Hand-over note from the university automation lab.

They teach palletizing and want a three-axis parallelogram palletizing robot arm that students can watch, program and help to service. Five a year, for this lab and its partners. Their workshop has a lathe, a mill and a welding set, and does the repairs.

What it must do:
- Carry 5 kg at the tool face. The load must never turn or tilt, so that boxes land square.
- Serve every distance from 500 to 800 mm from its swing axis, with the tool face anywhere between 875 and 1,100 mm above the floor.
- At 800 mm, serve two stations 1,000 mm apart sideways, and reach 1 m/s between them.
- Set a box down within 2 mm of the taught place, once at rest.
- Stay put with its load when power fails.

What it must fit:
- Tool face to ISO 9409-1-50-4-M6.
- A 48 V DC supply and 500 W of motors in total. The control cabinet stands apart and must unplug for moves.
- A doorway 900 mm wide and 2.0 m high, and 2.0 m of floor length. The 2.0 m height also holds in use, because of ducts.
- The hall's hoist: 350 kg complete.
- No bolts into the floor. A light work table with its feet in a 600 mm square stands in front and must travel with the machine, so that taught positions stay valid.

Use is indoors, dry, behind a fence with a gate switch. No cable may run along the moving arm. They expect 40,000 pick-and-place cycles a year, each with up to four lifting strokes. Wear parts may be changed once a year, without taking the arm apart.

Price: they can spend about 12,000 euros on each machine's parts and materials, without the cabinet.

**Design reasoning**

**Loads and reach first**

1. **Link length.** Two 450 mm links in series serve the band. With the upper arm held between 20 and 75 degrees above level and the forearm between 65 below and 15 above, the wrist reaches 450 cos 20 + 450 = 873 mm. The payload puts 49 N x 0.45 m = 22 N m at most on each shoulder axis. The links weigh far more on the drives: I estimate up to 240 N m at the upper arm and 92 N m at the forearm's crank.

**A tool that never turns, without a wire to it**

2. **Two arms side by side.** One arm on a turntable would turn the load, and would need a fourth motor at the wrist with a cable along the arm. Instead, a main arm on a turret and a lighter side arm on a column swing about two vertical axes 330 mm apart. A bridge joins their elbows and a tool assembly joins their wrists, so the tool only translates. Three motors do, which also helps the price.

3. **Forearm driven from the shoulder.** A motor at the elbow would need a cable and add moving weight. A 180 mm crank and a coupler move the forearm from the turret. With the elbow only 20 degrees from straight, the coupler's lever is 180 sin 20 = 62 mm, so 370 N m from springs and peak drive together gives 6.0 kN. Its 750 mm2 section then bears 8 MPa. The controller keeps the elbow between 20 and 130 degrees.

4. **Two sets of levelling loops.** Rods 195 mm above the main pivots keep the posts upright, but with the upper arm at 75 degrees their lever shrinks to 195 cos 75 = 50 mm. A second set, 100 mm behind the pivots, then has 100 sin 75 = 97 mm. The price is a linkage that binds unless opposite links match within about 0.05 mm.

**Holding up the steel with 500 W**

5. **Balance.** Unbalanced, the upper arm needs 240 + 21 = 261 N m. At 42 deg/s that is 191 W, more than a 150 W motor gives. Counterweights at 300 mm would add about 82 kg for the arm and 31 kg for the crank, and break the 350 kg limit. Springs do it: four for each axis pull two 4 mm ropes round a sheave to a 75 mm lever. The sheave stands behind the shoulder and the rope pin is turned back to match, so the springs follow the weight within an estimated 12 N m. With payload and friction, about 40 N m is left for a drive.

6. **Pressed springs.** Extension springs are simpler, but 3.5 kN over four gives 875 N each, and a hook in 6 mm wire would see 875 x 21 / 21.2 = 870 MPa of repeated bending. Compression springs on drawbars have no hooks; their wire sees about 430 MPa of shear before the curvature factor. An acetal tube inside each coil keeps it straight.

7. **Shoulder drives.** Each has a 150 W brushed gearmotor, 130:1, and a 22 to 72 tooth belt: 425:1 in all. That gives 140 N m rated and 266 N m peak at the joint. The 0.8 N m brake holds 0.8 x 425 = 340 N m, more than the 261 N m of arm and load with both ropes broken. The belt then pulls 340 / 0.092 = 3.7 kN, hence carbon cord, 30 mm wide. The shafts' 6010 bearings have 16 kN of static rating against 7.2 kN.

**Swinging two arms with one motor**

8. **Drive under the side column.** The turret's spindle must stay hollow for five cables, so the swing motor sits at the other axis. A 200 W motor drives through 100:1 and a 20 to 30 tooth bevel pair, for 45 N m rated and 70 N m peak. Taper rollers, preloaded by a shim, leave the column no float.

9. **Side links as closed boxes.** All the swing's torque passes through them and twists them. An open section is soft in torsion, so each link is a 25 x 110 mm box closed by a welded 3 mm cover. At 110 N m the cover's shear is 110,000 / (2 x 1,776 x 3) = 10 MPa. Their 35 mm pivots run in two-row bearings, since the same moment tilts them.

10. **Where the swing gets weak.** With the side arm upright, the bridge would have no lever on it. The range stops at 75 degrees, where 450 cos 75 = 116 mm remains. Swung 45 degrees as well, that falls to 82 mm.

**Plain sections**

11. **Main links.** These are mild steel I-sections, 18 mm thick and 50 mm deep in the shank. Even 530 N m from springs and peak drive together gives 530,000 / 7,050 = 75 MPa in the upper arm. Coupler and four levelling rods are one part, made five times. At five machines a year, plate needs no patterns or dies, which serves the price.

12. **A stand that cannot tip forward.** Two skids run under stand and platform to 1,180 mm ahead of the swing axes, beyond the tool's farthest 873 mm. The 1,000 x 750 mm platform carries the work table. Its feet are screwed to four M8 inserts on a 600 mm square, since a table that only stood there could shift on a move and spoil the taught positions.

**Making**
- Links, posts, bridge and tool plate: cut from plate, milled, and bored on common centres. Side links are bored after welding.
- Turret plates, hangers, levers and spring seats: laser cut, then bored or drilled.
- Pins, spacers, shafts and housings: turned; keyways milled.
- Stand: sawn 40 x 40 x 2 mm stainless tube, welded, so it needs no paint.
- Bought: gearmotors, bearings, belts, pulleys, bevel pair, swaged ropes, buffers, switches, tread plate.

**Cables**
- The turret's cables hang in a loop under the deck and rise through the 32 mm spindle bore. Everything ends at eight keyed sockets on the stand.

**Assembly**
1. Weld the stand; fit base, turret bearings and swing buffers.
2. Add the turret floor with both shoulder motors, then the far plate with its belt laid over the pinion.
3. Build the main arm layer by layer from the far plate; add the sheaves, then the near plate together with its first rod. Check for binding after each loop.
4. Press the spring banks together on the bench with packings in, lower them onto their guide rods, fit the back plate and reeve the ropes.
5. Fit the bevel box with the column, then the side arm, bridge and tool.
6. Draw up the tension screws, remove the packings, cut the trim weight to balance, home and test.

**Service**
- Ropes are changed with the shoulder in one piece: pack off the springs, run out the tension screw, unscrew the rope pin. Changing a shoulder belt needs the side plate on that side off. It also parts that axis from its brake, and with the springs packed off the arm would drop. Before release, a steel prop bolted between stand and tool face must be worked out for both jobs, with a support for the shaft inboard of its belt wheel while the plate is off, and tried with both axes' springs packed off, the belts still on, the brakes released and nobody in reach.

**Check against the brief**
- 5 kg: met by the drive ratings above, about 40 of 140 N m; to be proved under load.
- Square and level: met by the loops' geometry; depends on matched links. A mismatch of 0.05 mm on a lever of at least 89 mm tilts the tool by 0.03 degrees a loop; bearing play and flex are to be measured.
- Working band: met. From 500 to 800 mm the tool face covers at least 854 to 1,134 mm above the floor.
- Stations 1,000 mm apart: met, 2 x 800 sin 45 = 1,131 mm.
- 1 m/s: 80 deg/s gives 1.1 m/s at 800 mm. The ramps lengthen the run-up, which must end within the 38.7 degrees from a station to mid-way. At 70 N m peak, 31 kg m2 needs 31 x 1.25 / 70 = 0.55 s; with a 0.5 s ramp that takes 1.05 x 72 / 2 = 38 degrees. At the rated 45 N m only a 0.2 s ramp would fit, so these moves use peak torque. To be tested, as the inertia is estimated and the stations may need a longer ramp. Above 0.52 s the speed is missed, and the swing needs more peak torque or a stiffer side arm.
- 2 mm at rest: to be tested. Bevel backlash allows 0.05 / 37.5 x 873 = 1.2 mm in total, and the swing gearhead's 3 arcmin another 0.5 mm. The shoulder gearheads' backlash comes on top; a limit for it must be worked out and specified before release.
- Holds without power: met, 340 against 261 N m; the swing carries no weight.
- Tool face, 48 V, 500 W, unplugging: met (four M6 on a 50 mm circle, 31.5 mm pilot; 200 + 150 + 150 W); brakes and switches also need 24 V from the cabinet.
- Doorway, floor and ducts: met, 763 mm wide, 1,760 mm long, 1,795 mm at its highest.
- 350 kg: met on an estimate of 270 kg, which leaves 80 kg for the table; weigh the first one.
- Free-standing: met. Swung 45 degrees, arm and load tip sideways with 375 sin 45 = 265 N m; even with all 270 kg over the side column, 198 mm inside the skid's edge, 524 N m hold them. Table travels along: met, with an M8 screw through each foot into the platform's inserts. A foot without a hole for it must be drilled 9 mm.
- No cable on the arm: met.
- Gate switch: planned to drop two contactors in the cabinet, which cut the motors and let the brakes close; to be tested with the cabinet.
- Workshop repairs: pins, links and stand suit lathe, mill and welding set, but the lab must say whether its mill can bore the forearm's holes 630 mm apart.
- Yearly service: missed until the prop has been worked out and tried. For the ropes, 160,000 strokes stand against a planned change at 200,000; rope life to be tested. For a worn shoulder belt it is missed in any case, since a side plate must come off. The belt runs round the shaft inside that plate, so there is no cheap cure; before release the lab must answer whether the plate and one levelling rod may come off for this, and a no means a new shoulder.
- 12,000 euros: not costed; a priced parts list is due before release. Three brushed motors, plate links and repeated parts serve it.

**Trade-offs I accept**
- While accelerating, the tool lags by an estimated 3 to 5 mm in mid-swing at rated torque, and 5 to 8 mm at peak. Drawn in and fully swung it may lag about 20 mm at peak torque, so that corner gets the slowest ramp.
- The first vibration is estimated near 3 Hz in mid-swing and 1.5 Hz in that corner, so the controller ramps the torque everywhere, over one period of it: from 0.33 s in mid-swing to 0.67 s in that corner.

The model doesn't yet have the steel prop or the shaft support, and its shoulder still needs a side plate off for a belt change.

design.py (build123d, millimetres) builds the pieces and their assembly, and ends with product, the parts list, where each made piece names the folder of its shop programs. Part 1 of 5:

FILE: design.py
"""Three-axis translational arm: two parallelogram arms side by side, tied by a bridge and a tool plate, balanced by springs.

x is the reach, y runs from the side column (O) to the turret (Q). 
Flat pieces lie on z = 0 of their own frame, with x along the reach and y upward."""
import math
from collections import defaultdict

from build123d import *


# ---- Skeleton and pose
LINK = 450  # every long link, between centres
CRANK = 180  # B to C, and E to D
SPAN = 330  # O to Q, S to T, K to J
LEVEL = 195  # G above B, H above E, I above F
OFFSET = 100  # N behind B, P behind E, R behind F
DECK = 650  # top of the deck above the floor
SHOULDER = 430  # A and B above the deck
ARM_ANGLE, FOREARM_ANGLE = 61.5, -28.5  # above level
# Upright, the side arm stands at a dead centre: the range ends 15 degrees before that, where the bridge still holds it on a lever of 116 mm.
SWING_RANGE, ARM_RANGE, FOREARM_RANGE = (-45, 45), (20, 75), (-65, 15)
# As on any arm with a shoulder crank, the two ranges are tied: the controller also holds the upper arm's angle less the forearm's within
ELBOW_RANGE = (20, 130)
OVERRUN, STOP_PAST = 1, 2  # degrees past each end of a range at which its switch opens, and at which it meets its buffer
SWING_OVERRUN, SWING_STOP_PAST = 0.5, 1  # the same for the swing, whose buffers give 3.5 degrees more at most

# ---- Fits and threads
LEAD_IN = 0.5
SLIP = 0.02  # off a pin or shaft that slides into its seat
PRESS = 0.03  # between a pressed pin and its reamed hole
GRIP = 0.02  # off a bore that a bearing or dowel is pressed into
PITCH = {3: 0.5, 4: 0.7, 5: 0.8, 6: 1, 8: 1.25, 10: 1.5, 12: 1.75}
CLEAR = {3: 3.4, 4: 4.5, 5: 5.5, 6: 6.6, 8: 9, 10: 11, 12: 13.5}
COUNTERBORE = {5: (10, 5.5), 6: (11, 7), 8: (15, 8.5), 10: (18, 11), 12: (20, 15)}
CAP_HEAD = {3: (5.5, 2.5), 5: (8.5, 4), 6: (10, 5), 8: (13, 6), 10: (16, 8), 12: (18, 10)}  # ISO 4762: head, key
FINE_PITCH = 0.5  # M5 x 0.5 of the proximity switches
KEYS = {4: (4, 2.5, 1.8), 5: (5, 3, 2.3), 6: (6, 3.5, 2.8), 14: (9, 5.5, 3.8)}  # DIN 6885 by width: height, depth in the shaft, in the hub
CIRCLIPS = {30: (28.6, 1.5, 1.6, 3.5, 5)}  # DIN 471: groove, ring, slot, width, lug
DOWEL_D, DOWEL_LONG = 6, 16  # pressed into one piece, a sliding fit in the other
DOWEL_TIGHT, DOWEL_FREE = DOWEL_D - GRIP, DOWEL_D + SLIP
STOP_DOWEL_D, STOP_DOWEL_LONG = 10, 20  # in the swing's lug and buffer blocks

# ---- Ball bearings: bore, outside, width, outside of the inner ring
ROD_BEARING = (15, 35, 15.9, 21.4)  # 3202: two rows, since the links lie side by side and tilt their pins
SIDE_BEARING = (35, 62, 20, 43.5)  # 3007, open: two preloaded rows, since the swing's torque tilts it with up to 110 N m
SHAFT_BEARING = CRANK_BEARING = (50, 80, 16, 59.8)  # 6010, 16 kN static: ropes, belts and weight load it with 7.2 kN when the brakes slip
SLEEVE_BEARING = COUPLER_BEARING = (25, 42, 13, 30.3)  # 3905: two rows, between the two shafts
FOOT_BEARING = (17, 40, 12, 24.5)  # 6203
TURRET_BEARING = (50, 80, 16, 59.8)  # 6010
SIDE_BALLS, SIDE_BALL, SIDE_ROWS = 15, 7, (5.5, 14.5)
BALL = 0.275  # in the sealed bearings, as a part of their outside less their bore

# ---- Taper roller bearing 32005, of the swing spindle
SWING_BEARING = (25, 47, 15)  # bore, outside, width
CUP_WIDE, CUP_RACE, CONE_RIBS, ROLLERS_AT = 11.5, (37.4, 44), (30, 36.5), 2

# ---- Links
THICK, GAP = 18, 2  # a link, and the air between two
LAYER = THICK + GAP
BLEND = 150  # from an eye into the shank
ROD_DEPTH, ROD_EYE, ROD_FLANGE, ROD_WEB, ROD_HUB = 50, 40, 10, 13, 34
SIDE_DEPTH, SIDE_EYE, SIDE_FLANGE, SIDE_POCKET, SIDE_HUB = 110, 60, 4, 5, 57
SIDE_THICK, SIDE_WEB, SIDE_COVER = 25, 3.5, 3  # a closed box: its whole width, the wall behind the pocket, the far wall
POCKET_CORNER = 4.5
TAIL_EYE, SHAFT_EYE, SHAFT_RIM = 36, 48, 3  # at C and D; at B, and how far the pocket reaches into that eye
ROD_LIP, SIDE_LIP = 29, 56  # bores of the shoulders behind the bearings
ROD_RECESS = (THICK - ROD_BEARING[2]) / 2
SIDE_EYES = [(0, SIDE_EYE), (LINK, SIDE_EYE)]
SIDE_BOSS_D, SIDE_LEDGE_D = 80, 84  # round each bearing: where it passes the cover, and inside the box
COVER_INSET, COVER_GAP = 2, 0.5  # room for the welds, along the rim and round the bosses
SIDE_LAYER = SIDE_THICK + GAP

# Near face of each link of the main arm, from the turret's axis
CRANK_AT = -10
COUPLER_AT, FOREARM_AT, ARM_AT, FAR_LEG_AT, LEVEL_ROD_AT, WRIST_ROD_AT = (CRANK_AT + k * LAYER for k in range(1, 7))

# ---- Posts, bridge and tool
COLUMN_WIDE, COLUMN_DEEP, COLUMN_EDGE, COLUMN_FOOT = 84, 74, 10, 210
POST_THICK = 2 * (COLUMN_DEEP / 2 - LAYER)
SIDE_FOREARM_AT, SIDE_ARM_AT = (-POST_THICK / 2 - k * SIDE_LAYER for k in (1, 2))  # near face of each side link, from the column's axis
POST_WIDE, POST_NECK, POST_EYE, POST_BULGE, POST_BULGE_AT, POST_BLEND = 68, 62, 40, 40, 190, 50
POST_TOP, POST_BOTTOM = 250, 68  # above the elbow, below the wrist
WRIST_POST_WIDE = 50
LEG_WIDE, LEG_EYE, LEG_KNUCKLE, LEG_BLEND, LEG_SCREWS, LEG_THREAD = 48, 38, 32, 30, (-13, 13), 15
BAR_REBATE = 2
BRIDGE_WIDE, BRIDGE_THICK = 68, 20
TOOL_WIDE, TOOL_BAR_WIDE, TOOL_BAR_THICK, TOOL_BAR_LONG = 74, 64, 25, 410
TOOL_BLOCK = (50, 240, 30)
TOOL_SCREWS = [(x, SPAN / 2 + y) for x in (-16, 16) for y in (-100, 100)]
TOOL_CIRCLE, TOOL_PILOT, TOOL_PILOT_DEEP, TOOL_DOWEL = 50, 31.5, 5, 6  # ISO 9409-1-50-4-M6
BRIDGE_SEAT, TOOL_BAR_SEAT = BRIDGE_THICK - ROD_RECESS, 20
NECK_D = 40
SLEEVE_SEAT, SLEEVE_BORE = 6, 8.5  # upright pivots: a hollow pin, centred in its post and drawn up by an M8 screw
TOOL_CAP_D, TOOL_CAP_THICK = 48, 4

# ---- Turret, about B
HALF, PLATE = 150, 10  # outer faces of the side plates; all three plates
INNER = HALF - PLATE
TURRET_BOTTOM, TURRET_BACK = -302, -283
NEAR_TOP, FAR_TOP, BACK_TOP, PLATE_CORNER, BACK_CORNER = 115, 205, 325, 48, 30
NOSE_R, NOSE_END, CHIN_X, CHIN_R = 122, -12, 32, 540  # the round front, where it ends, the foot of the long arc below it
EAR_R, EAR_BLEND, BROW_R = 36, 40, 300  # far plate: the lobe round G and the arc from it to the nose
FLOOR_THICK, FLOOR_FRONT, FLOOR_CORNER = 15, 75, 20
FLOOR_TOP = TURRET_BOTTOM + FLOOR_THICK
FLOOR_SCREWS = [-226 + 56 * k for k in range(5)]
FLOOR_BACK_SCREWS, FLOOR_DOWELS, PLATE_DOWEL = (-100, 0, 100), (-254, -30), 6
BACK_SCREWS = (52, -56, -256)
SPARE_AT, SPARE_CIRCLE, SPARE_D = (-247, -183), 34, 4.5  # four open holes in the near plate
PLATE_SEAT = 8
HOUSING_D, HOUSING_COLLAR, HOUSING_LIP, HOUSING_CIRCLE, HOUSING_WAY = 90, 120, 73, 104, 15  # of the bearing at B, in each side plate
NEAR_LEG_AT = -HALF + LAYER

# ---- Shoulder shafts, from the turret's axis
HUB_D, COLLAR_D, NECK_OF_CRANK, CORE_D, CORE_BORE, HUB_KEY = 50, 58, 36, 28, 27, 14
# Upper arm and crank are screwed to flanges: six M8 at 25 kN hold 790 N m by friction, against 530 and 370 N m of springs and peak drive.
FLANGE_D, HUB_CIRCLE = 86, 70
HUB_PRESS = 0.06  # H7/s6, under the crank's lever and wheel
LEVER_AT, LEVER_THICK, WHEEL_WIDE = 93, 10, 32
WHEEL_AT = LEVER_AT + LEVER_THICK
WHEEL_END = WHEEL_AT + WHEEL_WIDE
WHEEL_RECESS_D, WHEEL_RECESS = 162, 4  # in its outer face, where the bearing's housing reaches in
HUB_END = WHEEL_END - WHEEL_RECESS
BEARING_END = INNER + PLATE_SEAT
BEARING_AT = BEARING_END - SHAFT_BEARING[2]
NEAR_END = -BEARING_END
CRANK_END = CRANK_AT + THICK
CRANK_COLLAR, CRANK_FLANGE = (-LEVER_AT, -90), (CRANK_AT - 16, CRANK_AT)
ARM_FLANGE = (ARM_AT - THICK, ARM_AT)
ARM_KEY, WHEEL_KEY = 70, 36  # lengths
END_SHIM = (50, 62, BEARING_AT - HUB_END)  # DIN 988, outside each wheel: the near one is chosen as its plate goes on, to leave both shafts 0.05 to 0.15 of end play

# ---- Belts: pitch, width, teeth, back and land off the pitch line, tooth's height and width
MAIN_BELT = (8, 30, 110, 1.9, 0.69, 3.3, 4.8)  # 8M: it pulls 1.5 kN at rated torque, 2.9 kN at peak and 3.7 kN when the brake slips
TRIM_BELT = (5, 15, 90, 1.17, 0.57, 1.95, 2.8)  # 5M
WHEEL_TEETH, PINION_TEETH, TRIM_TEETH = 72, 22, 24
PINION_WIDE, PINION_FLANGE, PINION_RIM = 35, 64, 1.5
BELT_AT = WHEEL_AT + WHEEL_WIDE / 2
TRIM_WIDE, TRIM_HUB, TRIM_HUB_LONG, TRIM_FLANGE, TRIM_BORE = 28, 27, 8, 42, 12
ARM_MOTOR_WAY, CRANK_MOTOR_WAY, TRIM_WAY = 279, 258, 121.5  # directions from B
TRIM_AT = BEARING_END + GAP + 2 * ROD_RECESS
WEIGHT_THICK, WEIGHT_EYE, WEIGHT_R, WEIGHT_ARM, WEIGHT_NECK = 20, 18, 42, 70, 26

# ---- Gearmotors: the face is z = 0
SWING_GEARHEAD_D, SWING_MOTOR_D, SWING_PILOT_D, SWING_CIRCLE = 60, 50, 40, 52
GEARHEAD_D, MOTOR_D, PILOT_D, MOTOR_CIRCLE = 72, 60, 45, 60  # at the shoulder
PILOT_LONG, SWING_SHOULDER, OUTPUT_SHOULDER, OUTPUT_JOURNAL = 5, 6, 12, 25
SWING_OUTPUT, SHOULDER_OUTPUT = (16, 33.5, 5, 25), (22, 47, 6, 32)  # shaft, its end, the key's width and length
SWING_STACK = (34, 104, 137, 254, 280)  # ends of output flange, ring gear, motor flange with the brake in it, motor, encoder
SHOULDER_STACK = (112, 193, 224)  # ends of gearhead, motor, brake and encoder
CAP_D, LEADS_R, LEADS_PITCH = 50, 37, 10
BRACKET_AT, BRACKET_WALL, BRACKET_LONG, BRACKET_R = BELT_AT - PINION_WIDE / 2 - OUTPUT_SHOULDER, 10, 45, 40
BRACKET_SCREWS, BRACKET_SCREWS_AT, BRACKET_DOWELS_AT, BRACKET_DOWEL, BELT_SHIM, SHIM_SLOT = (-24, 24), 32, 16, 7, 3, 7

# ---- Balancer: two ropes side by side run from each lever under one sheave and up to the springs. The sheave lies behind the vertical
# through B and the rope pin is turned back with it, so that the springs' moment follows the weight's within 12 N m.
# Ropes: 3.5 kN at most on two of 10 kN, over a sheave of 25 rope diameters. They are changed every 200 000 strokes, with the shoulder in one piece:
# the upper spring seats are packed off their hanger, the tension screw is run out, the rope pin unscrewed from between the side plates, and the ropes' stop lifted out of the lower hanger.
ROPE_ARM, ROPE_D, ROPE_PITCH, BANK_AT = 75, 4, 6, 84
ROPES = (-ROPE_PITCH / 2, ROPE_PITCH / 2)
ROPE_WAYS = {"arm": 155, "crank": 160}  # of the rope pin, from the upper arm's direction and from the forearm's
BANK_X, SPRING_D = -196, 48
BANK_RADII, BANK_WAY = (41, 34.5), 35  # four springs in a rhombus, 5.6 mm apart and 6.5 mm clear of the tension screw in their middle
SHEAVE_R, SHEAVE_D, SHEAVE_WIDE, SHEAVE_GROOVE = 50, 106, 20, 4.5
SHEAVE_BUSH, SHEAVE_ROD_D, SPIGOT_D, SPIGOT_LONG = (30, 34, SHEAVE_WIDE), 36, 24, 6
SHEAVE_AT = (BANK_X + SHEAVE_R, -228)
SHEAVE_PLAY, ROPE_STOP, STOP_SEAT, ROPE_SLOT, ROPE_SLOT_WAY = 0.2, (18, 16), (18.5, 3), 10.5, -5
ROPE_PIN_D, ROPE_PIN_BORE, ROPE_PIN_HEAD, ROPE_PIN_SUNK, ROPE_PIN_LONG = 20, 10.5, (26, 2.5), 1.5, 2 * (LEVER_AT - BANK_AT)
ROPE_EYE, ROPE_SHANK, ROPE_GRIP = (ROPE_PIN_D, 32, ROPE_PIN_LONG - 2 * SHEAVE_PLAY), (48, 10, 13), 35  # bore, outside, width; its shank; the ropes' length in it
LEVER_HUB, LEVER_EYE, LEVER_BLEND, FLAG_R, FLAG_ANGLE, FLAG_WAY = 46, 16, 12, 85, 126, 3
HANGER_TOP, HANGER_THICK, HANGER_EDGE = 278, 10, 12
GUIDES, GUIDE_D, GUIDE_LONG, GUIDE_SUNK = [(-70, -30), (-70, 30)], 12, 270, 12
GUIDE_BUSH = (GUIDE_D + 2 * SLIP, 18, 40)  # long, since the guides stand behind the springs
ARM_LONG, ARM_HIGH, ARM_TOP, ARM_ROOT, ARM_ROOT_HIGH, ARM_THICK = 100, 34, 322, 20, 62, 20  # spring bracket
ROOT_FLANGE_WIDE, ROOT_FLANGE_THICK, ROOT_SCREWS = 64, 10, (-22, 22)
TENSION_SUNK = 24
EYE_AT, EYE_D, EYE_HOLE, EYE_THICK = 16, 18, 8, 9  # spring anchors
# A spring has no hooks: it is squeezed between two seats. The lower seat hangs from the anchor on a drawbar, and two tie rods draw the upper one
# down with the lower hanger. A plastic tube round the four rods keeps the coil straight, and off the steel.
CRANK_SPRING = (5, 31, 418, 252, 58)  # wire, working coils, free length, fitted length, room above its upper seat
ARM_SPRING = (6, 32, 397, 292, 40)
SPRING_GUIDE = (31, 34, 200)  # bore, outside, length
SEAT_THICK, SEAT_WINDOW, SEAT_PLAY = 6, (16, 20, 3), 1  # the window passes the anchor: its sides and their corners
DRAWBAR_D, DRAWBAR_R, DRAWBAR_THREAD, DRAWBAR_PROUD = 6, 12, 14, 9  # the rod, its bend, its threads, and its ends under the lower seat
TIE_ROD_D, TIE_ROD_AT, TIE_ROD_LONG, TIE_ROD_THREADS, TIE_ROD_PROUD = 4, 13, 345, (25, 8), 5  # the threads at its foot and its head
DRAWBAR_LEGS, TIE_RODS = [(-DRAWBAR_R, 0), (DRAWBAR_R, 0)], [(0, -TIE_ROD_AT), (0, TIE_ROD_AT)]
LOWER_HANGER = [(40, 37), (-35, 37), GUIDES[1], GUIDES[0], (-35, -37), (25, -37)]  # its corners

# ---- End stops of shoulder and elbow: polyurethane rings on steel posts
STOP_R, STOP_WAYS = 119, {"arm": 260, "crank": 130}  # the posts' distance from B or Q, and their directions from B
LUG_WIDE, LUG_R, LUG_CORNER = 32, 121, 4  # two on each lever
BUFFER, ELBOW_BUFFER, BUFFER_STRETCH = (24, 40, 20), (24, 60, 30), 0.8  # bore, outside, length
STOP_POST, ELBOW_STOP_POST = (32, INNER - LEVER_AT), (28, 58)  # diameter, length
ELBOW_STOP_AT = 82.5  # along the upper arm: the coupler meets its buffer as the arm stretches out, the crank as it folds

# ---- End stops of the swing: each buffer takes the whole 30 J of an overrun at top speed, in 7.3 mm and with 8 kN
SWING_BUFFER, BUFFER_STUD = (40, 25), (8, 20)  # diameter and length; thread and length
BLOCK_THICK, BLOCK_HIGH, BLOCK_CORNER = 32, 60, 12
BLOCK_SCREWS, BLOCK_DOWEL = [(10, -10.5), (10, 10.5)], (22, 0)  # from the middle of the face that carries the buffer
BUFFER_AT = BLOCK_HIGH - SWING_BUFFER[0] / 2
SWING_LUG_WAY, SWING_LUG_ANGLE, SWING_LUG_R, SWING_LUG_HIGH = 150, 20, (99, 141), 51
SWING_LUG_SCREWS = [(radius, angle) for radius in (109, 131) for angle in (-5, 5)]
SKIRT_R, SKIRT_HIGH = 129, 14  # under the lug, where it passes the limit switches
SWING_SWITCH_R, SWITCH_HOLE, SWITCH_LEADS = 138, (-115, 450), [(-3, 0, 3), (3, 0, 3)]

# ---- Proximity switches
SWITCH_R, SWITCH_LONG, SWITCH_GAP = 105, 30, 1
SWITCH_POST_D, SWITCH_POST_END, SWITCH_SPIGOT, SWING_SWITCH_HIGH = 10, 6, (8, 7), 10
LEAD_D, TIE_AT, TIE_WIDE, TIE_THICK = 3, 45, 4.8, 1.3
SWITCH_AT = LEVER_AT + LEVER_THICK / 2

# ---- Base, above the deck
PAD_THICK, BASE_TOP, FOOT_TOP = 32, 58, 48
PAD_BORE, PAD_BORES, PAD_HEAD_ROOM = 104, [(0, k * SPAN / 2) for k in range(3)], 17.5  # the turret's spindle reaches into the last, the others lighten it
BASE_WIDE, BASE_NEAR, BASE_CORNER, BASE_STEP, BASE_R, BASE_BLEND = 184, -92, 18, 92, 146, 9
BASE_CIRCLE, BASE_SCREWS = 242, 6
BOSS_D, BOSS_TOP, BOSS_SPIGOT, BOSS_BOTTOM, BOSS_LIP, BOSS_CIRCLE = 192, 92, 100, 25, 73, 150
RETAINER_D, RETAINER_THICK, RETAINER_BORE, RETAINER_CIRCLE = 146, 8, 72, 116
LOWER_BEARING_AT = 30
SPINDLE_FLANGE, SPINDLE_NECK, SPINDLE_PILOT, SPINDLE_BORE, SPINDLE_END, SPINDLE_CIRCLE = (104, 14), 59, (60, 5), 32, 15, 80
TURRET_FOOT = SHOULDER + TURRET_BOTTOM
LEAD_HOLE, LEAD_HOLE_D = (-72, 66), 18
SWING_LEADS = [(-4.5, -2, 6), (3, -4, 4), (2, 4.5, LEAD_D), (-3.5, 5, LEAD_D)]  # x, y and size of each cable in that hole: motor, encoder, home switch, brake
TURRET_LEADS = [(-5, -10.5, 6), (-3, -3.5, 6), (-5, 10.5, 6), (-3, 3.5, 6), (-11, 0, 6)]  # in the spindle: two motors with their encoders, board

# ---- Bevel box, above the deck
BOX_WIDE, BOX_DEEP, BOX_TOP, BOX_EDGE = 108, 96, 180, 5
BOX_FLANGE, BOX_FLANGE_TOP, BOX_SCREWS = 146, 58, [(x, y) for x in (-35, 35) for y in (-60, 60)]
CROWN, CROWN_TOP, CROWN_CORNER = (80, 84), 204, 5
WINDOW, WINDOW_TOP, WINDOW_CORNER = 72, 146, 10.5
BOX_BORE, BOX_BORE_TOP, BOX_LIP = 82, 124, 41  # the gear goes in through that bore
BOX_PILOT, BOX_PLAY = 3, 0.1  # the play lets the spindle find its lowest bearing before the box is screwed down
BOX_CAP_D, BOX_CAP_THICK, BOX_CAP_BORE, BOX_CAP_CIRCLE = 78, 4, 32, 62
CAP_SCREW, CAP_SCREW_HEAD = (4, 12), 9  # ISO 10642
MOTOR_AXIS, MOTOR_PLATE_THICK, MOTOR_PLATE_TOP, MOTOR_PLATE_BOTTOM = 90, 8, 172, 50
MOTOR_PLATE_SCREWS, MOTOR_PLATE_DOWELS = [(-42, 74), (42, 74), (-42, 160), (4, 160)], [(-42, 120), (42, 100)]
RELIEF_AT, BOX_RELIEF, PLATE_RELIEF = 122, 22, 31  # the rear corner toward Q is cut back, so that the turret clears it up to 50.5 degrees
SWING_BEARINGS, SWING_SHANK, SWING_SCREW_AT, SWING_FLAT, BEVEL_BORE, BEVEL_KEY = (154, 199), 45, 232, (10, 2.5), 22, 6  # the two cups' backs first
FOOT_BEARING_AT, FOOT_LIP, FOOT_SHOULDER = FOOT_TOP + BOX_PILOT - FOOT_BEARING[2], 33, 18.5
SPINDLE_NUT, BEVEL_NUT = (50, 70, 11, 6, 2.5), (20, 32, 6, 4, 2)  # KM 10 and KM 4: thread, outside, height, its slots' width and depth
PINION_SHIM, GEAR_SHIM = (16, 22, 0.5), (22, 30, 0.5)  # DIN 988: chosen to set each wheel's mounting distance, and so the backlash
PRELOAD_SHIM = (25, 35, 0.5)  # DIN 988, between the two cones: chosen for 0.02 of preload under the cap, so that the spindle has no float
BEVEL_MODULE, BEVEL_TEETH, BEVEL_FACE, BEVEL_SPIRAL, BEVEL_BACKLASH = 2.5, (20, 30), 12, 35, 0.05  # more than a tooth's depth of metal lies over the pinion's keyway
BEVEL_HUBS, BEVEL_TOES, FLAG_AT = (32, 36), (28, 20), 135

# ---- Stand
STAND, STAND_FRONT, STAND_NEAR = 750, 180, -198
TUBE, TUBE_WALL, TUBE_CORNER, VENT_D = 40, 2, 4, 5
DECK_THICK, DECK_BACK = 12, -196
FRAME_TOP = DECK - DECK_THICK
LIFT_EYES, EYE_ANGLES = [(x, y) for x in (-145, 124) for y in (-148, 485)], (90, 90, 0, 45)
DECK_HOLE = 50
PLATFORM, PLATFORM_BAYS, PLATFORM_SCREWS = 1000, 4, (140, 555, 970)  # in front of the stand, on the same two skids
TABLE_FEET, TABLE_INSERT = 600, (8, 11, 16, 1.5, 16)  # the square of the work table's feet; thread, outside, head, its height, length under it
PANEL_THICK, PANEL_SCREWS, PANEL_PILOT, PANEL_LIP = 3, (-300, 0, 300), 3.8, 36
PLATFORM_TOP = TUBE + PANEL_THICK
TREAD, TREAD_BAR, TREAD_PITCH = 50, (56, 6, 1), 20
SOCKET_PLATE, SOCKET_X, SOCKET_Z, SOCKET_HOLE = (320, 80, 3), -20, DECK - 80, 20.2
SOCKETS = [38 * (k - 3.5) for k in range(8)]

# ---- Brake and switch board, on the turret's floor
BOARD, BOARD_X, BOARD_LIFT = (76, 68, 1.6), -238, 6
BOARD_HOLES = [(x, y) for x in (-33, 33) for y in (-29, 29)]
BOARD_SOCKETS = {"J1": (31, 0), "J2": (-31, -16), "J3": (-20, -16), "J4": (-31, 16), "J5": (-20, 16), "J6": (18, -25), "J7": (18, 25)}

# ---- Pivot pins: diameter, head, its height, thread and depth of the screw that draws it up
ROD_PIN, SIDE_PIN = (ROD_BEARING[0], 28, 2, 8, 16), (SIDE_BEARING[0], 39, 2, 12, 24)
NEAR_PIN = (*ROD_PIN[:3], 6, 13)  # at N, where the head of an M8 screw would touch the belt
TALL_HEAD = 3  # of the pins that no link passes over
ROD_WASHER, SIDE_WASHER, TRIM_WASHER, WRIST_WASHER, BRACKET_WASHER = (8.4, 24, 2), (13.5, 44, 4), (5.3, 15, 1), (13, 24, 2.5), (6.4, 12, 1.6)
END_WASHER, BOX_WASHER = (6.4, 20, 2), (8.4, 16, 1.6)
DRAW = 0.5  # a pin ends this far inside its post, so that its screw clamps the inner rings
NEXT, TWIN = GAP + ROD_RECESS, GAP + 2 * ROD_RECESS
FAR_REACH = INNER - LEVEL_ROD_AT - THICK + ROD_RECESS
NECK_LONG = BRIDGE_SEAT - ROD_BEARING[2] + TOOL_BLOCK[2] + TOOL_BAR_THICK - TOOL_BAR_SEAT
NUT_PIN_THREAD = 17
SPACERS = {  # bore, outside, length
    "Short spacer": (15.1, 21, NEXT),
    "Twin spacer": (15.1, 21, TWIN),
    "Long spacer": (15.1, 21, NEXT + LAYER),
    "Plate spacer": (15.1, 21, FAR_REACH),
    "Side spacer": (35.1, 43, SIDE_LAYER - SIDE_BEARING[2]),
    "Column spacer": (35.1, 43, -COLUMN_DEEP / 2 - SIDE_ARM_AT - SIDE_BEARING[2]),
    "Swing inner spacer": (25.1, 31, SWING_BEARINGS[1] - SWING_BEARINGS[0] - 2 * SWING_BEARING[2] - PRELOAD_SHIM[2]),
    "Turret inner spacer": (50.1, 59, BOSS_TOP - LOWER_BEARING_AT - 2 * TURRET_BEARING[2]),
    "Turret outer spacer": (72, 79.9, BOSS_TOP - LOWER_BEARING_AT - 2 * TURRET_BEARING[2]),
    "Arm spacer": (50.1, FLANGE_D, LEVER_AT - ARM_AT - THICK),
}
PINS = {  # kind, length under the head
    "Short pin": (ROD_PIN, ROD_BEARING[2] + NEXT + THICK - DRAW),
    "Long pin": (ROD_PIN, ROD_BEARING[2] + NEXT + LAYER + THICK - DRAW),
    "Near plate pin": (NEAR_PIN, ROD_BEARING[2] + NEXT + PLATE - DRAW),
    "Far plate pin": (ROD_PIN, ROD_BEARING[2] + FAR_REACH + PLATE - DRAW),
    "Column pin": (SIDE_PIN, COLUMN_DEEP / 2 - SIDE_ARM_AT - DRAW),
    "Side elbow pin": (SIDE_PIN, POST_THICK / 2 - SIDE_ARM_AT - DRAW),
    "Side wrist pin": (SIDE_PIN, POST_THICK / 2 - SIDE_FOREARM_AT - DRAW),
}
SCREWS = {  # ISO 4762: thread, length
    "Base screw": (12, 55), "Box screw": (8, 70), "Boss screw": (8, 40), "Retainer screw": (5, 12), "Floor screw": (8, 20),
    "Plate screw": (5, 16), "Back screw": (5, 20), "Back floor screw": (6, 25), "Gearhead screw": (5, 16), "Flag screw": (5, 6),
    "Bracket screw": (6, 30), "Spring bracket screw": (8, 20), "Tension screw": (8, 180), "Pivot screw": (8, 16), "Side pivot screw": (12, 25),
    "Leg screw": (8, 20), "Bridge screw": (8, 40), "Tool pivot screw": (8, 100), "Tool bar screw": (6, 55), "Trim screw": (5, 12), "Board screw": (3, 16),
    "Arm hub screw": (8, 90), "Crank screw": (8, 25), "Wheel screw": (8, 30), "End screw": (6, 12), "Stop screw": (10, 45), "Elbow stop screw": (10, 60), "Lug screw": (8, 20),
    "Housing screw": (5, 12), "Rope pin screw": (10, 30), "Block screw": (10, 45),
}
SET_SCREWS = {"Long set screw": (5, 8), "Short set screw": (5, 6), "Column set screw": (8, 20)}  # ISO 4026


def polar(radius, angle, centre=(0, 0)):
    return centre[0] + radius * math.cos(math.radians(angle)), centre[1] + radius * math.sin(math.radians(angle))


def circle_of(diameter, count, start=0, centre=(0, 0)):
    return [polar(diameter / 2, start + 360 * k / count, centre) for k in range(count)]


def pitch_radius(belt, teeth):
    return belt[0] * teeth / (2 * math.pi)


def belt_centres(belt, teeth_1, teeth_2):
    """The distance between two pulleys at which the belt lies taut."""
    r1, r2, centres = pitch_radius(belt, teeth_1), pitch_radius(belt, teeth_2), belt[0] * belt[2] / 3
    for _ in range(20):
        lean = math.asin((r1 - r2) / centres)
        centres = (belt[0] * belt[2] - r1 * (math.pi + 2 * lean) - r2 * (math.pi - 2 * lean)) / (2 * math.cos(lean))
    return centres


def heading(start, end):
    return math.degrees(math.atan2(end[1] - start[1], end[0] - start[0]))


def rope_run(axis, angle):
    """With the axis at this angle: the direction in which its ropes leave their pin, and their length from there to a mark on the sheave."""
    pin = polar(ROPE_ARM, angle + ROPE_WAYS[axis])
    span = math.dist(pin, SHEAVE_AT)
    way = heading(pin, SHEAVE_AT) + math.degrees(math.asin(SHEAVE_R / span))
    return way, math.sqrt(span**2 - SHEAVE_R**2) + SHEAVE_R * math.radians(way)


def drawbar_leg(spring):
    """From the middle of a drawbar's bend to its ends."""
    length, room = spring[3:]
    return room + length + 2 * SEAT_THICK + DRAWBAR_PROUD - DRAWBAR_AT


DRAWBAR_AT = round(EYE_AT + EYE_HOLE / 2 + math.sqrt((DRAWBAR_R - DRAWBAR_D / 2) ** 2 - (EYE_THICK / 2) ** 2), 1)  # the middle of its bend, under the upper hanger
ANGLES, RANGES = {"arm": ARM_ANGLE, "crank": FOREARM_ANGLE}, {"arm": ARM_RANGE, "crank": FOREARM_RANGE}
ARM_LEVER, CRANK_LEVER = ARM_ANGLE + 180, FOREARM_ANGLE + 180  # directions of the shafts' keys
ARM_MOTOR, CRANK_MOTOR = (polar(belt_centres(MAIN_BELT, WHEEL_TEETH, PINION_TEETH), way) for way in (ARM_MOTOR_WAY, CRANK_MOTOR_WAY))
TRIM_AXIS = polar(belt_centres(TRIM_BELT, TRIM_TEETH, TRIM_TEETH), TRIM_WAY)
ARM_SWITCHES, CRANK_SWITCHES = ([high + OVERRUN + FLAG_WAY - FLAG_ANGLE / 2, low - OVERRUN + FLAG_WAY + FLAG_ANGLE / 2] for low, high in RANGES.values())  # upper end, lower end
BRACKET_HOLES, BRACKET_DOWELS = (
    [(motor[0] + x, side * (BRACKET_AT + out)) for motor, side in ((ARM_MOTOR, 1), (CRANK_MOTOR, -1)) for x in BRACKET_SCREWS] for out in (BRACKET_SCREWS_AT, BRACKET_DOWELS_AT)
)
HUB_HOLES, CRANK_DOWEL = circle_of(HUB_CIRCLE, 6, 30), (-HUB_CIRCLE / 2, 0)
PLATE_HOLES, PLATE_DOWELS = ([(x, TURRET_BOTTOM + FLOOR_THICK / 2) for x in row] for row in (FLOOR_SCREWS, FLOOR_DOWELS))
SWING_LUG_HOLES = [polar(radius, SWING_LUG_WAY + angle) for radius, angle in SWING_LUG_SCREWS]
SWING_LUG_DOWEL = polar(sum(SWING_LUG_R) / 2, SWING_LUG_WAY)
SWING_LUG_ENDS = [(side, SWING_LUG_WAY + side * SWING_LUG_ANGLE / 2 + end) for side, end in zip((-1, 1), SWING_RANGE)]  # where its leading face stands at each end of the range
SWING_STOPS = [Pos(0, SPAN, BASE_TOP) * Rot(0, 0, way + side * SWING_STOP_PAST) * Pos(STOP_R, side * SWING_BUFFER[1]) * Rot(0, 0, side * 90) for side, way in SWING_LUG_ENDS]
BLOCK_HOLES, BLOCK_DOWELS = ([tuple((stop * Pos(*point)).position)[:2] for stop in SWING_STOPS for point in points] for points in (BLOCK_SCREWS, [BLOCK_DOWEL]))
SWING_SWITCHES = [way + side * SWING_OVERRUN for side, way in SWING_LUG_ENDS]
BANK = [polar(BANK_RADII[k % 2], BANK_WAY + 90 * k) for k in range(4)]
GUIDE_HOLES = [(BANK_X + x, side * BANK_AT + y) for side in (-1, 1) for x, y in GUIDES]


# ================================================================ Features and outlines that several pieces share
UP, DOWN = (Align.CENTER, Align.CENTER, Align.MIN), (Align.CENTER, Align.CENTER, Align.MAX)
FACING = {"+Z": Rot(0, 0, 0), "-Z": Rot(180, 0, 0), "+X": Rot(0, 90, 0), "-X": Rot(0, -90, 0), "+Y": Rot(-90, 0, 0), "-Y": Rot(90, 0, 0)}


def on_face(normal, points):
    """Places for holes that enter a face which looks along the normal."""
    return Locations(*[Pos(*point) * FACING[normal] for point in points])


def at_height(z, points, normal="+Z"):
    return on_face(normal, [(x, y, z) for x, y in points])


def hole(d, depth):
    Cylinder(d / 2, depth, align=DOWN, mode=Mode.SUBTRACT)


def seat(d, depth):
    """A bore that fits, with its lead-in."""
    hole(d, depth)
    Cone(d / 2, d / 2 + LEAD_IN, LEAD_IN, align=DOWN, mode=Mode.SUBTRACT)


def tapped(thread, depth):
    """A blind thread, drilled three pitches deeper."""
    hole(thread, depth)
    hole(thread - PITCH[thread], depth + 3 * PITCH[thread])


def dowel_hole(d, depth=DOWEL_LONG / 2):
    """For a dowel that goes in so deep."""
    seat(d, depth + 1.5)


def counterbored(thread, through):
    hole(CLEAR[thread], through)
    hole(*COUNTERBORE[thread])


def barrel(d, start, end, mode=Mode.ADD):
    with Locations((0, 0, min(start, end))):
        Cylinder(d / 2, abs(end - start), align=UP, mode=mode)


def groove(d, start, end):
    """Turns the piece down to d between two heights."""
    with BuildSketch(Plane.XZ) as cut:
        with Locations((d / 2, min(start, end))):
            Rectangle(d, abs(end - start), align=Align.MIN)
    revolve(cut.sketch, Axis.Z, mode=Mode.SUBTRACT)


def break_rims(builder, *rims, size=LEAD_IN):
    """Chamfers the round edges given as (diameter, height)."""
    circles = builder.edges().filter_by(GeomType.CIRCLE)
    chamfer([e for e in circles if any(abs(2 * e.radius - d) < 1e-3 and abs(e.arc_center.Z - z) < 1e-3 for d, z in rims)], size)


def shaft_keyway(d, width, length, middle, angle=0):
    with BuildSketch(Plane(Rot(0, 0, angle) * Pos(d / 2 - KEYS[width][1], 0, middle) * FACING["+X"])) as slot:
        SlotOverall(length, width)
    extrude(slot.sketch, amount=d, mode=Mode.SUBTRACT)


def hub_keyway(d, width, start, end, angle=0):
    with Locations(Pos(0, 0, start) * Rot(0, 0, angle)):
        Box(d / 2 + KEYS[width][2], width, end - start, align=(Align.MIN, Align.CENTER, Align.MIN), mode=Mode.SUBTRACT)


def inside_corners(outline):
    face = outline.faces()[0]
    return [v for v in outline.vertices() if sum(face.is_inside((*polar(0.5, a, (v.X, v.Y)), 0)) for a in range(5, 360, 10)) > 18.5]


def shank(eyes, depth, blend):
    """Round eyes (x, radius) on a straight shank."""
    with BuildSketch() as outline:
        with Locations((eyes[0][0], 0)):
            Rectangle(eyes[-1][0] - eyes[0][0], depth, align=(Align.MIN, Align.CENTER))
        for x, radius in eyes:
            with Locations((x, 0)):
                Circle(radius)
        fillet([v for v in outline.vertices() if abs(abs(v.Y) - depth / 2) < 1e-6], blend)
    return outline.sketch


def web(eyes, depth, flange, hub):
    """What lies between the flanges and the hubs of an I-section."""
    with BuildSketch() as pocket:
        add(shank([(x, radius - flange) for x, radius in eyes], depth - 2 * flange, BLEND + flange))
        for x, radius in eyes:
            with Locations((x, 0)):
                Circle(radius - hub, mode=Mode.SUBTRACT)
        fillet([v for v in pocket.vertices() if any(abs(math.hypot(v.X - x, v.Y) - radius + hub) < 1e-4 and abs(v.Y) > 1 for x, radius in eyes)], POCKET_CORNER)
    return pocket.sketch


def i_section(eyes, depth=ROD_DEPTH, flange=ROD_FLANGE, thin=ROD_WEB, hub=ROD_EYE - ROD_HUB):
    extrude(shank(eyes, depth, BLEND), amount=THICK, dir=(0, 0, 1))
    pocket = web(eyes, depth, flange, hub)
    extrude(pocket, amount=(THICK - thin) / 2, dir=(0, 0, 1), mode=Mode.SUBTRACT)
    extrude(Pos(0, 0, THICK) * pocket, amount=(THICK - thin) / 2, dir=(0, 0, -1), mode=Mode.SUBTRACT)


def rod_bearing_seat(through=THICK):
    seat(ROD_BEARING[1] - GRIP, through - ROD_RECESS)
    hole(ROD_LIP, through)


# ================================================================ Links
SIDE_HOLLOW, COVER_HOLE = SIDE_THICK - SIDE_POCKET - SIDE_WEB, SIDE_BOSS_D + 2 * COVER_GAP


def side_outline(inset=0):
    return shank([(x, radius - inset) for x, radius in SIDE_EYES], SIDE_DEPTH - 2 * inset, BLEND + inset)


def make_side_link():
    """The swing's whole torque bends it sideways and twists it, so it is hollow behind its pocket, and a welded cover closes it to a box."""
    ends = [(x, 0) for x, _ in SIDE_EYES]
    with BuildPart() as link:
        extrude(Pos(0, 0, SIDE_COVER) * side_outline(), amount=SIDE_THICK - SIDE_COVER, dir=(0, 0, 1))
        extrude(Pos(0, 0, SIDE_THICK) * web(SIDE_EYES, SIDE_DEPTH, SIDE_FLANGE, SIDE_EYE - SIDE_HUB), amount=SIDE_POCKET, dir=(0, 0, -1), mode=Mode.SUBTRACT)
        extrude(side_outline(SIDE_FLANGE), amount=SIDE_HOLLOW, dir=(0, 0, 1), mode=Mode.SUBTRACT)
        with Locations(*ends):
            barrel(SIDE_LEDGE_D, SIDE_COVER, SIDE_HOLLOW)
            barrel(SIDE_BOSS_D, 0, SIDE_COVER)
        with at_height(SIDE_THICK, ends):
            seat(SIDE_BEARING[1] - GRIP, SIDE_BEARING[2])
            hole(SIDE_LIP, SIDE_THICK)
    return link.part


def make_side_link_cover():
    """The far wall of a side link, with a vent. TIG welded all round its rim and round both bosses, in short runs from side to side, and dressed flush.."""
    with BuildPart() as cover:
        extrude(side_outline(COVER_INSET), amount=SIDE_COVER, dir=(0, 0, 1))
        with at_height(SIDE_COVER, [(x, 0) for x, _ in SIDE_EYES]):
            hole(COVER_HOLE, SIDE_COVER)
        with Locations((LINK / 2, 0, SIDE_COVER)):
            hole(VENT_D, SIDE_COVER)
    return cover.part


def make_rod():
    """The coupler, the two levelling rods and the two redundant rods."""
    with BuildPart() as rod:
        i_section([(0, ROD_EYE), (LINK, ROD_EYE)])
        with at_height(THICK, [(0, 0), (LINK, 0)]):
            rod_bearing_seat()
    return rod.part


def make_upper_arm():
    with BuildPart() as arm:
        i_section([(0, SHAFT_EYE), (LINK, ROD_EYE)], hub=SHAFT_RIM)
        with Locations((0, 0, THICK)):
            seat(HUB_D, THICK)
        hub_keyway(HUB_D, HUB_KEY, 0, THICK, 180)
        with at_height(THICK, HUB_HOLES):
            hole(CLEAR[8], THICK)
        with Locations((ELBOW_STOP_AT, 0, THICK)):
            hole(10, THICK)
        with Locations((LINK, 0, THICK)):
            rod_bearing_seat()
    return arm.part


def make_forearm():
    with BuildPart() as arm:
        i_section([(-CRANK, TAIL_EYE), (0, ROD_EYE), (LINK, ROD_EYE)])
        with at_height(THICK, [(-CRANK, 0), (0, 0)]):
            seat(ROD_PIN[0], THICK)
        with Locations((LINK, 0, THICK)):
            rod_bearing_seat()
    return arm.part


def make_crank():
    with BuildPart() as crank:
        i_section([(0, SHAFT_EYE), (CRANK, TAIL_EYE)], hub=SHAFT_RIM)
        with Locations((0, 0, THICK)):
            seat(HUB_D, THICK)
        with at_height(THICK, HUB_HOLES):
            counterbored(8, THICK)
        with at_height(0, [CRANK_DOWEL], "-Z"):
            dowel_hole(DOWEL_FREE)
        with Locations((CRANK, 0, THICK)):
            seat(ROD_PIN[0], THICK)
    return crank.part


# ================================================================ Posts
def post_outline(bars, eyes, blend):
    """Straight bars (x0, x1, y0, y1) and round eyes (x, y, radius), blended where they meet."""
    with BuildSketch() as outline:
        for x0, x1, y0, y1 in bars:
            with Locations((x0, y0)):
                Rectangle(x1 - x0, y1 - y0, align=Align.MIN)
        for x, y, radius in eyes:
            with Locations((x, y)):
                Circle(radius)
        fillet(inside_corners(outline), blend)
    return outline.sketch


def sleeve_socket():
    """Takes an upright pivot's hollow pin and its screw."""
    tapped(8, 25)
    seat(ROD_PIN[0], SLEEVE_SEAT + 1)
    with Locations((0, 0, -SLEEVE_SEAT - 1)):
        Cone(0, ROD_PIN[0] / 2, 0.3 * ROD_PIN[0], align=DOWN, mode=Mode.SUBTRACT)


def make_side_column():
    with BuildPart() as column:
        with BuildSketch():
            Circle(COLUMN_WIDE / 2)
            Rectangle(COLUMN_WIDE, SHOULDER - COLUMN_FOOT, align=(Align.CENTER, Align.MAX))
        extrude(amount=COLUMN_DEEP)
        fillet([e for f in column.faces().filter_by(Axis.Z) for e in f.edges() if e.center().Y > COLUMN_FOOT - SHOULDER + 1], COLUMN_EDGE)
        with Locations((0, 0, COLUMN_DEEP)):
            seat(SIDE_PIN[0], COLUMN_DEEP)
        with on_face("-Y", [(0, COLUMN_FOOT - SHOULDER, COLUMN_DEEP / 2)]):  # the spindle's shank
            seat(SWING_BEARING[0], SWING_SHANK + 3)
        with on_face("-Z", [(0, SWING_SCREW_AT - SHOULDER, 0)]):  # its set screw
            hole(8, COLUMN_DEEP / 2)
    return column.part


def make_side_elbow_post():
    bars = [(-POST_WIDE / 2, POST_WIDE / 2, 0, POST_BULGE_AT), (-POST_NECK / 2, POST_NECK / 2, POST_BULGE_AT, POST_TOP)]
    with BuildPart() as post:
        extrude(post_outline(bars, [(0, 0, POST_EYE), (0, POST_BULGE_AT, POST_BULGE)], POST_BLEND), amount=POST_THICK, dir=(0, 0, 1))
        with Locations((0, 0, POST_THICK)):
            seat(SIDE_PIN[0], POST_THICK)
        with on_face("+Y", [(0, POST_TOP, POST_THICK / 2)]):
            sleeve_socket()
    return post.part


def make_side_wrist_post():
    with BuildPart() as post:
        extrude(post_outline([(-WRIST_POST_WIDE / 2, WRIST_POST_WIDE / 2, -POST_BOTTOM, 0)], [(0, 0, POST_EYE)], LEG_BLEND), amount=POST_THICK, dir=(0, 0, 1))
        with Locations((0, 0, POST_THICK)):
            seat(SIDE_PIN[0], POST_THICK)
        with on_face("-Y", [(0, -POST_BOTTOM, POST_THICK / 2)]):
            sleeve_socket()
    return post.part


ELBOW_LEG_END, WRIST_LEG_END = POST_TOP - THICK + BAR_REBATE, -POST_BOTTOM + THICK - BAR_REBATE
OFFSET_CRANK = (-OFFSET, 0, -LEG_WIDE / 2 + 4, LEG_WIDE / 2 - 4)


def leg_threads(end):
    with on_face("+Y" if end > 0 else "-Y", [(x, end, THICK / 2) for x in LEG_SCREWS]):
        tapped(8, LEG_THREAD)
    with on_face("+Y" if end > 0 else "-Y", [(0, end, THICK / 2)]):
        dowel_hole(DOWEL_TIGHT)

def make_elbow_far_leg():
    with BuildPart() as leg:
        extrude(post_outline([(-LEG_WIDE / 2, LEG_WIDE / 2, 0, ELBOW_LEG_END)], [(0, 0, LEG_EYE), (0, LEVEL, LEG_KNUCKLE)], LEG_BLEND), amount=THICK, dir=(0, 0, 1))
        with Locations((0, 0, THICK)):
            rod_bearing_seat()
        with Locations((0, LEVEL, THICK)):
            seat(ROD_PIN[0], THICK)
        leg_threads(ELBOW_LEG_END)
    return leg.part


def make_elbow_near_leg():
    bars = [(-LEG_WIDE / 2, LEG_WIDE / 2, 0, ELBOW_LEG_END), OFFSET_CRANK]
    with BuildPart() as leg:
        extrude(post_outline(bars, [(0, 0, LEG_KNUCKLE - 2), (-OFFSET, 0, LEG_KNUCKLE)], LEG_BLEND / 2), amount=THICK, dir=(0, 0, 1))
        with Locations((-OFFSET, 0, THICK)):
            seat(ROD_PIN[0], THICK)
        leg_threads(ELBOW_LEG_END)
    return leg.part


def make_wrist_far_leg():
    with BuildPart() as leg:
        extrude(post_outline([(-LEG_WIDE / 2, LEG_WIDE / 2, WRIST_LEG_END, LEVEL)], [(0, 0, LEG_KNUCKLE), (0, LEVEL, LEG_EYE)], LEG_BLEND), amount=THICK, dir=(0, 0, 1))
        with at_height(THICK, [(0, 0), (0, LEVEL)]):
            seat(ROD_PIN[0], THICK)
        leg_threads(WRIST_LEG_END)
    return leg.part


def make_wrist_near_leg():
    bars = [(-LEG_WIDE / 2, LEG_WIDE / 2, WRIST_LEG_END, 0), OFFSET_CRANK]
    with BuildPart() as leg:
        extrude(post_outline(bars, [(0, 0, LEG_KNUCKLE - 2), (-OFFSET, 0, LEG_KNUCKLE)], LEG_BLEND / 2), amount=THICK, dir=(0, 0, 1))
        with Locations((-OFFSET, 0, THICK)):
            seat(ROD_PIN[0], THICK)
        leg_threads(WRIST_LEG_END)
    return leg.part


POST_BAR_SCREWS = [(x, y + THICK / 2) for y in (NEAR_LEG_AT, FAR_LEG_AT) for x in LEG_SCREWS]
POST_BAR_DOWELS = [(0, y + THICK / 2) for y in (NEAR_LEG_AT, FAR_LEG_AT)]


def make_post_bar():
    """Joins the two legs of the elbow post, or of the wrist post, and carries the upright pivot T or J."""
    with BuildPart() as bar:
        with Locations((0, NEAR_LEG_AT, 0)):
            Box(LEG_WIDE, FAR_LEG_AT + THICK - NEAR_LEG_AT, THICK, align=(Align.CENTER, Align.MIN, Align.MIN))
        with Locations((0, NEAR_LEG_AT, 0), (0, FAR_LEG_AT, 0)):
            Box(LEG_WIDE, THICK, BAR_REBATE, align=(Align.CENTER, Align.MIN, Align.MIN), mode=Mode.SUBTRACT)
        with at_height(THICK, POST_BAR_SCREWS):
            counterbored(8, THICK)
        with at_height(BAR_REBATE, POST_BAR_DOWELS, "-Z"):
            dowel_hole(DOWEL_FREE)
        with Locations((0, 0, THICK)):
            seat(ROD_PIN[0], SLEEVE_SEAT)
            hole(8, THICK)
    return bar.part


def make_bridge():
    with BuildPart() as bridge:
        with BuildSketch():
            with Locations((0, SPAN / 2)):
                SlotCenterToCenter(SPAN, BRIDGE_WIDE, rotation=90)
        extrude(amount=BRIDGE_THICK)
        with at_height(BRIDGE_THICK, [(0, 0), (0, SPAN)]):
            rod_bearing_seat(BRIDGE_THICK)
    return bridge.part


def make_tool_plate():
    """Its +z face looks down."""
    with BuildPart() as plate:
        with BuildSketch():
            with Locations((0, SPAN / 2)):
                SlotCenterToCenter(SPAN, TOOL_WIDE, rotation=90)
        extrude(amount=BRIDGE_THICK)
        with at_height(BRIDGE_THICK, [(0, 0), (0, SPAN)]):
            rod_bearing_seat(BRIDGE_THICK)
        with at_height(BRIDGE_THICK, TOOL_SCREWS):
            tapped(6, 10)
    return plate.part


def make_tool_block():
    with BuildPart() as block:
        with BuildSketch():
            with Locations((0, SPAN / 2)):
                RectangleRounded(*TOOL_BLOCK[:2], 8)
        extrude(amount=TOOL_BLOCK[2])
        with at_height(TOOL_BLOCK[2], TOOL_SCREWS):
            hole(CLEAR[6], TOOL_BLOCK[2])
    return block.part


def make_tool_bar():
    """Holds the second bearing of K and of J. Its +z face looks down and carries the tool."""
    with BuildPart() as bar:
        with BuildSketch():
            with Locations((0, TOOL_BAR_LONG / 2)):
                SlotCenterToCenter(TOOL_BAR_LONG, TOOL_BAR_WIDE, rotation=90)
        extrude(amount=TOOL_BAR_THICK)
        with at_height(TOOL_BAR_THICK, [(0, 0), (0, SPAN)]):
            seat(ROD_BEARING[1] - GRIP, TOOL_BAR_SEAT)
            hole(ROD_LIP, TOOL_BAR_THICK)
        with at_height(TOOL_BAR_THICK, TOOL_SCREWS):
            counterbored(6, TOOL_BAR_THICK)
        with at_height(TOOL_BAR_THICK, [(0, SPAN / 2)]):  # ISO 9409-1-50-4-M6
            seat(TOOL_PILOT, TOOL_PILOT_DEEP)
            with at_height(0, circle_of(TOOL_CIRCLE, 4, 45)):
                tapped(6, 13)
            with Locations((0, TOOL_CIRCLE / 2)):
                seat(TOOL_DOWEL, 10)
    return bar.part


# ================================================================ Pins and spacers: a pin's head bears on z = 0
def pivot_pin(name):
    (d, head, high, thread, deep), length = PINS[name]
    with BuildPart() as pin:
        barrel(head, 0, high)
        barrel(d - SLIP, -length, 0)
        break_rims(pin, (head, high), (d - SLIP, -length))
        with on_face("-Z", [(0, 0, -length)]):
            tapped(thread, deep)
    return pin.part


def make_short_pin():
    return pivot_pin("Short pin")


def make_long_pin():
    return pivot_pin("Long pin")


def make_near_plate_pin():
    return pivot_pin("Near plate pin")


def make_far_plate_pin():
    return pivot_pin("Far plate pin")


def make_column_pin():
    return pivot_pin("Column pin")


def make_side_elbow_pin():
    return pivot_pin("Side elbow pin")


def make_side_wrist_pin():
    return pivot_pin("Side wrist pin")


NUT_PIN_GRIP = THICK + NEXT + LAYER + ROD_BEARING[2] + NEXT - 1


def make_nut_pin():
    """The pin at F, which ends in an M12 thread."""
    d, head, high = *ROD_PIN[:2], TALL_HEAD
    with BuildPart() as pin:
        barrel(head, 0, high)
        barrel(d - SLIP, -NUT_PIN_GRIP, 0)
        barrel(12, -NUT_PIN_GRIP - NUT_PIN_THREAD, -NUT_PIN_GRIP)
        groove(9.4, -NUT_PIN_GRIP - 3, -NUT_PIN_GRIP)
        break_rims(pin, (head, high), (d - SLIP, -NUT_PIN_GRIP))
        break_rims(pin, (12, -NUT_PIN_GRIP - NUT_PIN_THREAD), size=1.2)
    return pin.part


BRIDGE_PIN_LONG = ROD_BEARING[2] + NEXT + SLEEVE_SEAT - DRAW
TOOL_PIN_LONG = BRIDGE_PIN_LONG + NECK_LONG + ROD_BEARING[2]
TOOL_CAP_AT = TOOL_BAR_SEAT - ROD_BEARING[2] + 1


def make_bridge_pin():
    d, head, high = *ROD_PIN[:2], TALL_HEAD
    with BuildPart() as pin:
        barrel(head, 0, high)
        barrel(d - SLIP, -BRIDGE_PIN_LONG, 0)
        barrel(SLEEVE_BORE, -BRIDGE_PIN_LONG, high, Mode.SUBTRACT)
        break_rims(pin, (head, high), (d - SLIP, -BRIDGE_PIN_LONG))
    return pin.part


def make_tool_pin():
    d, top = ROD_PIN[0], TOOL_CAP_AT + TOOL_CAP_THICK
    with BuildPart() as pin:
        barrel(TOOL_CAP_D, TOOL_CAP_AT, top)
        barrel(SPACERS["Short spacer"][1], 0, TOOL_CAP_AT)
        barrel(d - SLIP, -TOOL_PIN_LONG, 0)
        barrel(SLEEVE_BORE, -TOOL_PIN_LONG, top, Mode.SUBTRACT)
        break_rims(pin, (TOOL_CAP_D, top), (d - SLIP, -TOOL_PIN_LONG))
    return pin.part


def make_tool_neck():
    """Stands between the inner rings of the tool plate and the tool bar."""
    bore, outside, _ = SPACERS["Short spacer"]
    start = BRIDGE_SEAT - ROD_BEARING[2] + 1
    with BuildPart() as neck:
        barrel(outside, 0, NECK_LONG)
        barrel(NECK_D, start, start + TOOL_BLOCK[2] - 2)
        barrel(bore, 0, NECK_LONG, Mode.SUBTRACT)
        break_rims(neck, (NECK_D, start), (NECK_D, start + TOOL_BLOCK[2] - 2), (bore, 0), (bore, NECK_LONG))
    return neck.part


def spacer(name):
    bore, outside, length = SPACERS[name]
    with BuildPart() as ring:
        barrel(outside, 0, length)
        barrel(bore, 0, length, Mode.SUBTRACT)
        break_rims(ring, (bore, 0), (bore, length), (outside, 0), (outside, length), size=0.3)
    return ring.part


def make_short_spacer():
    return spacer("Short spacer")


def make_twin_spacer():
    return spacer("Twin spacer")


def make_long_spacer():
    return spacer("Long spacer")


def make_plate_spacer():
    return spacer("Plate spacer")


def make_side_spacer():
    return spacer("Side spacer")


def make_column_spacer():
    return spacer("Column spacer")


def make_swing_inner_spacer():
    return spacer("Swing inner spacer")


def make_turret_inner_spacer():
    return spacer("Turret inner spacer")


def make_turret_outer_spacer():
    return spacer("Turret outer spacer")


def make_arm_spacer():
    length = SPACERS["Arm spacer"][2]
    with BuildPart() as ring:
        add(spacer("Arm spacer"))
        hub_keyway(HUB_D, HUB_KEY, 0, length)
        with at_height(length, HUB_HOLES):
            hole(CLEAR[8], length)
    return ring.part


# ================================================================ Turret
def side_plate_outline(top):
    """About B. The near plate's top runs into the round nose; the far one's rises to a lobe round G."""
    nose = polar(NOSE_R, NOSE_END)
    with BuildSketch() as outline:
        with BuildLine():
            if top < NOSE_R:
                start = (math.sqrt(NOSE_R**2 - top**2), top)
                RadiusArc(start, nose, NOSE_R)
            else:
                start, ear = (-math.sqrt(EAR_R**2 - (top - LEVEL) ** 2), top), polar(EAR_R, 45, (0, LEVEL))
                RadiusArc(start, ear, EAR_R)
                RadiusArc(ear, nose, BROW_R)
            RadiusArc(nose, (CHIN_X, TURRET_BOTTOM), CHIN_R)
            Polyline((CHIN_X, TURRET_BOTTOM), (TURRET_BACK, TURRET_BOTTOM), (TURRET_BACK, top), start)
        make_face()
        corner = lambda point: outline.vertices().sort_by_distance((*point, 0))[0]
        fillet(corner((TURRET_BACK, top)), PLATE_CORNER)
        fillet(corner(start), EAR_BLEND)
    return outline.sketch


def side_plate(top, switches, stop, inside, outside):
    """What both side plates have. inside, outside: (height, normal) of those faces."""
    extrude(side_plate_outline(top), amount=PLATE, dir=(0, 0, 1))
    with at_height(outside[0], PLATE_HOLES, outside[1]):
        counterbored(5, PLATE)
    with at_height(inside[0], PLATE_DOWELS, inside[1]):
        dowel_hole(DOWEL_FREE, PLATE_DOWEL)
    with at_height(inside[0], [(0, 0)], inside[1]):
        seat(HOUSING_D, PLATE)
    with at_height(inside[0], circle_of(HOUSING_CIRCLE, 4, HOUSING_WAY), inside[1]):
        hole(5, PLATE)
    with at_height(inside[0], [SHEAVE_AT], inside[1]):
        seat(SPIGOT_D, SPIGOT_LONG + DRAW)
    with at_height(inside[0], [polar(STOP_R, stop)], inside[1]):
        hole(10, PLATE)
    with at_height(inside[0], [polar(SWITCH_R, angle) for angle in switches], inside[1]):
        seat(SWITCH_SPIGOT[0], SWITCH_SPIGOT[1] + 1)
    with on_face("-X", [(TURRET_BACK, z, PLATE / 2) for z in BACK_SCREWS]):
        tapped(5, 12)


def make_near_plate():
    """Its +z face is outside."""
    with BuildPart() as plate:
        side_plate(NEAR_TOP, CRANK_SWITCHES, STOP_WAYS["crank"], (0, "-Z"), (PLATE, "+Z"))
        with Locations((-OFFSET, 0, PLATE)):
            seat(ROD_PIN[0], PLATE)
        with at_height(PLATE, circle_of(SPARE_CIRCLE, 4, 0, SPARE_AT) + [polar(SWITCH_R, angle) for angle in CRANK_SWITCHES]):
            hole(SPARE_D, PLATE)
    return plate.part


def make_far_plate():
    """Its +z face is inside."""
    with BuildPart() as plate:
        side_plate(FAR_TOP, ARM_SWITCHES, STOP_WAYS["arm"], (PLATE, "+Z"), (0, "-Z"))
        with Locations((0, LEVEL, PLATE)):
            seat(ROD_PIN[0], PLATE)
        with Locations((*TRIM_AXIS, PLATE)):
            seat(ROD_BEARING[1] - GRIP, PLATE_SEAT)
            hole(ROD_LIP, PLATE)
    return plate.part


COLLAR_THICK = INNER - BEARING_AT
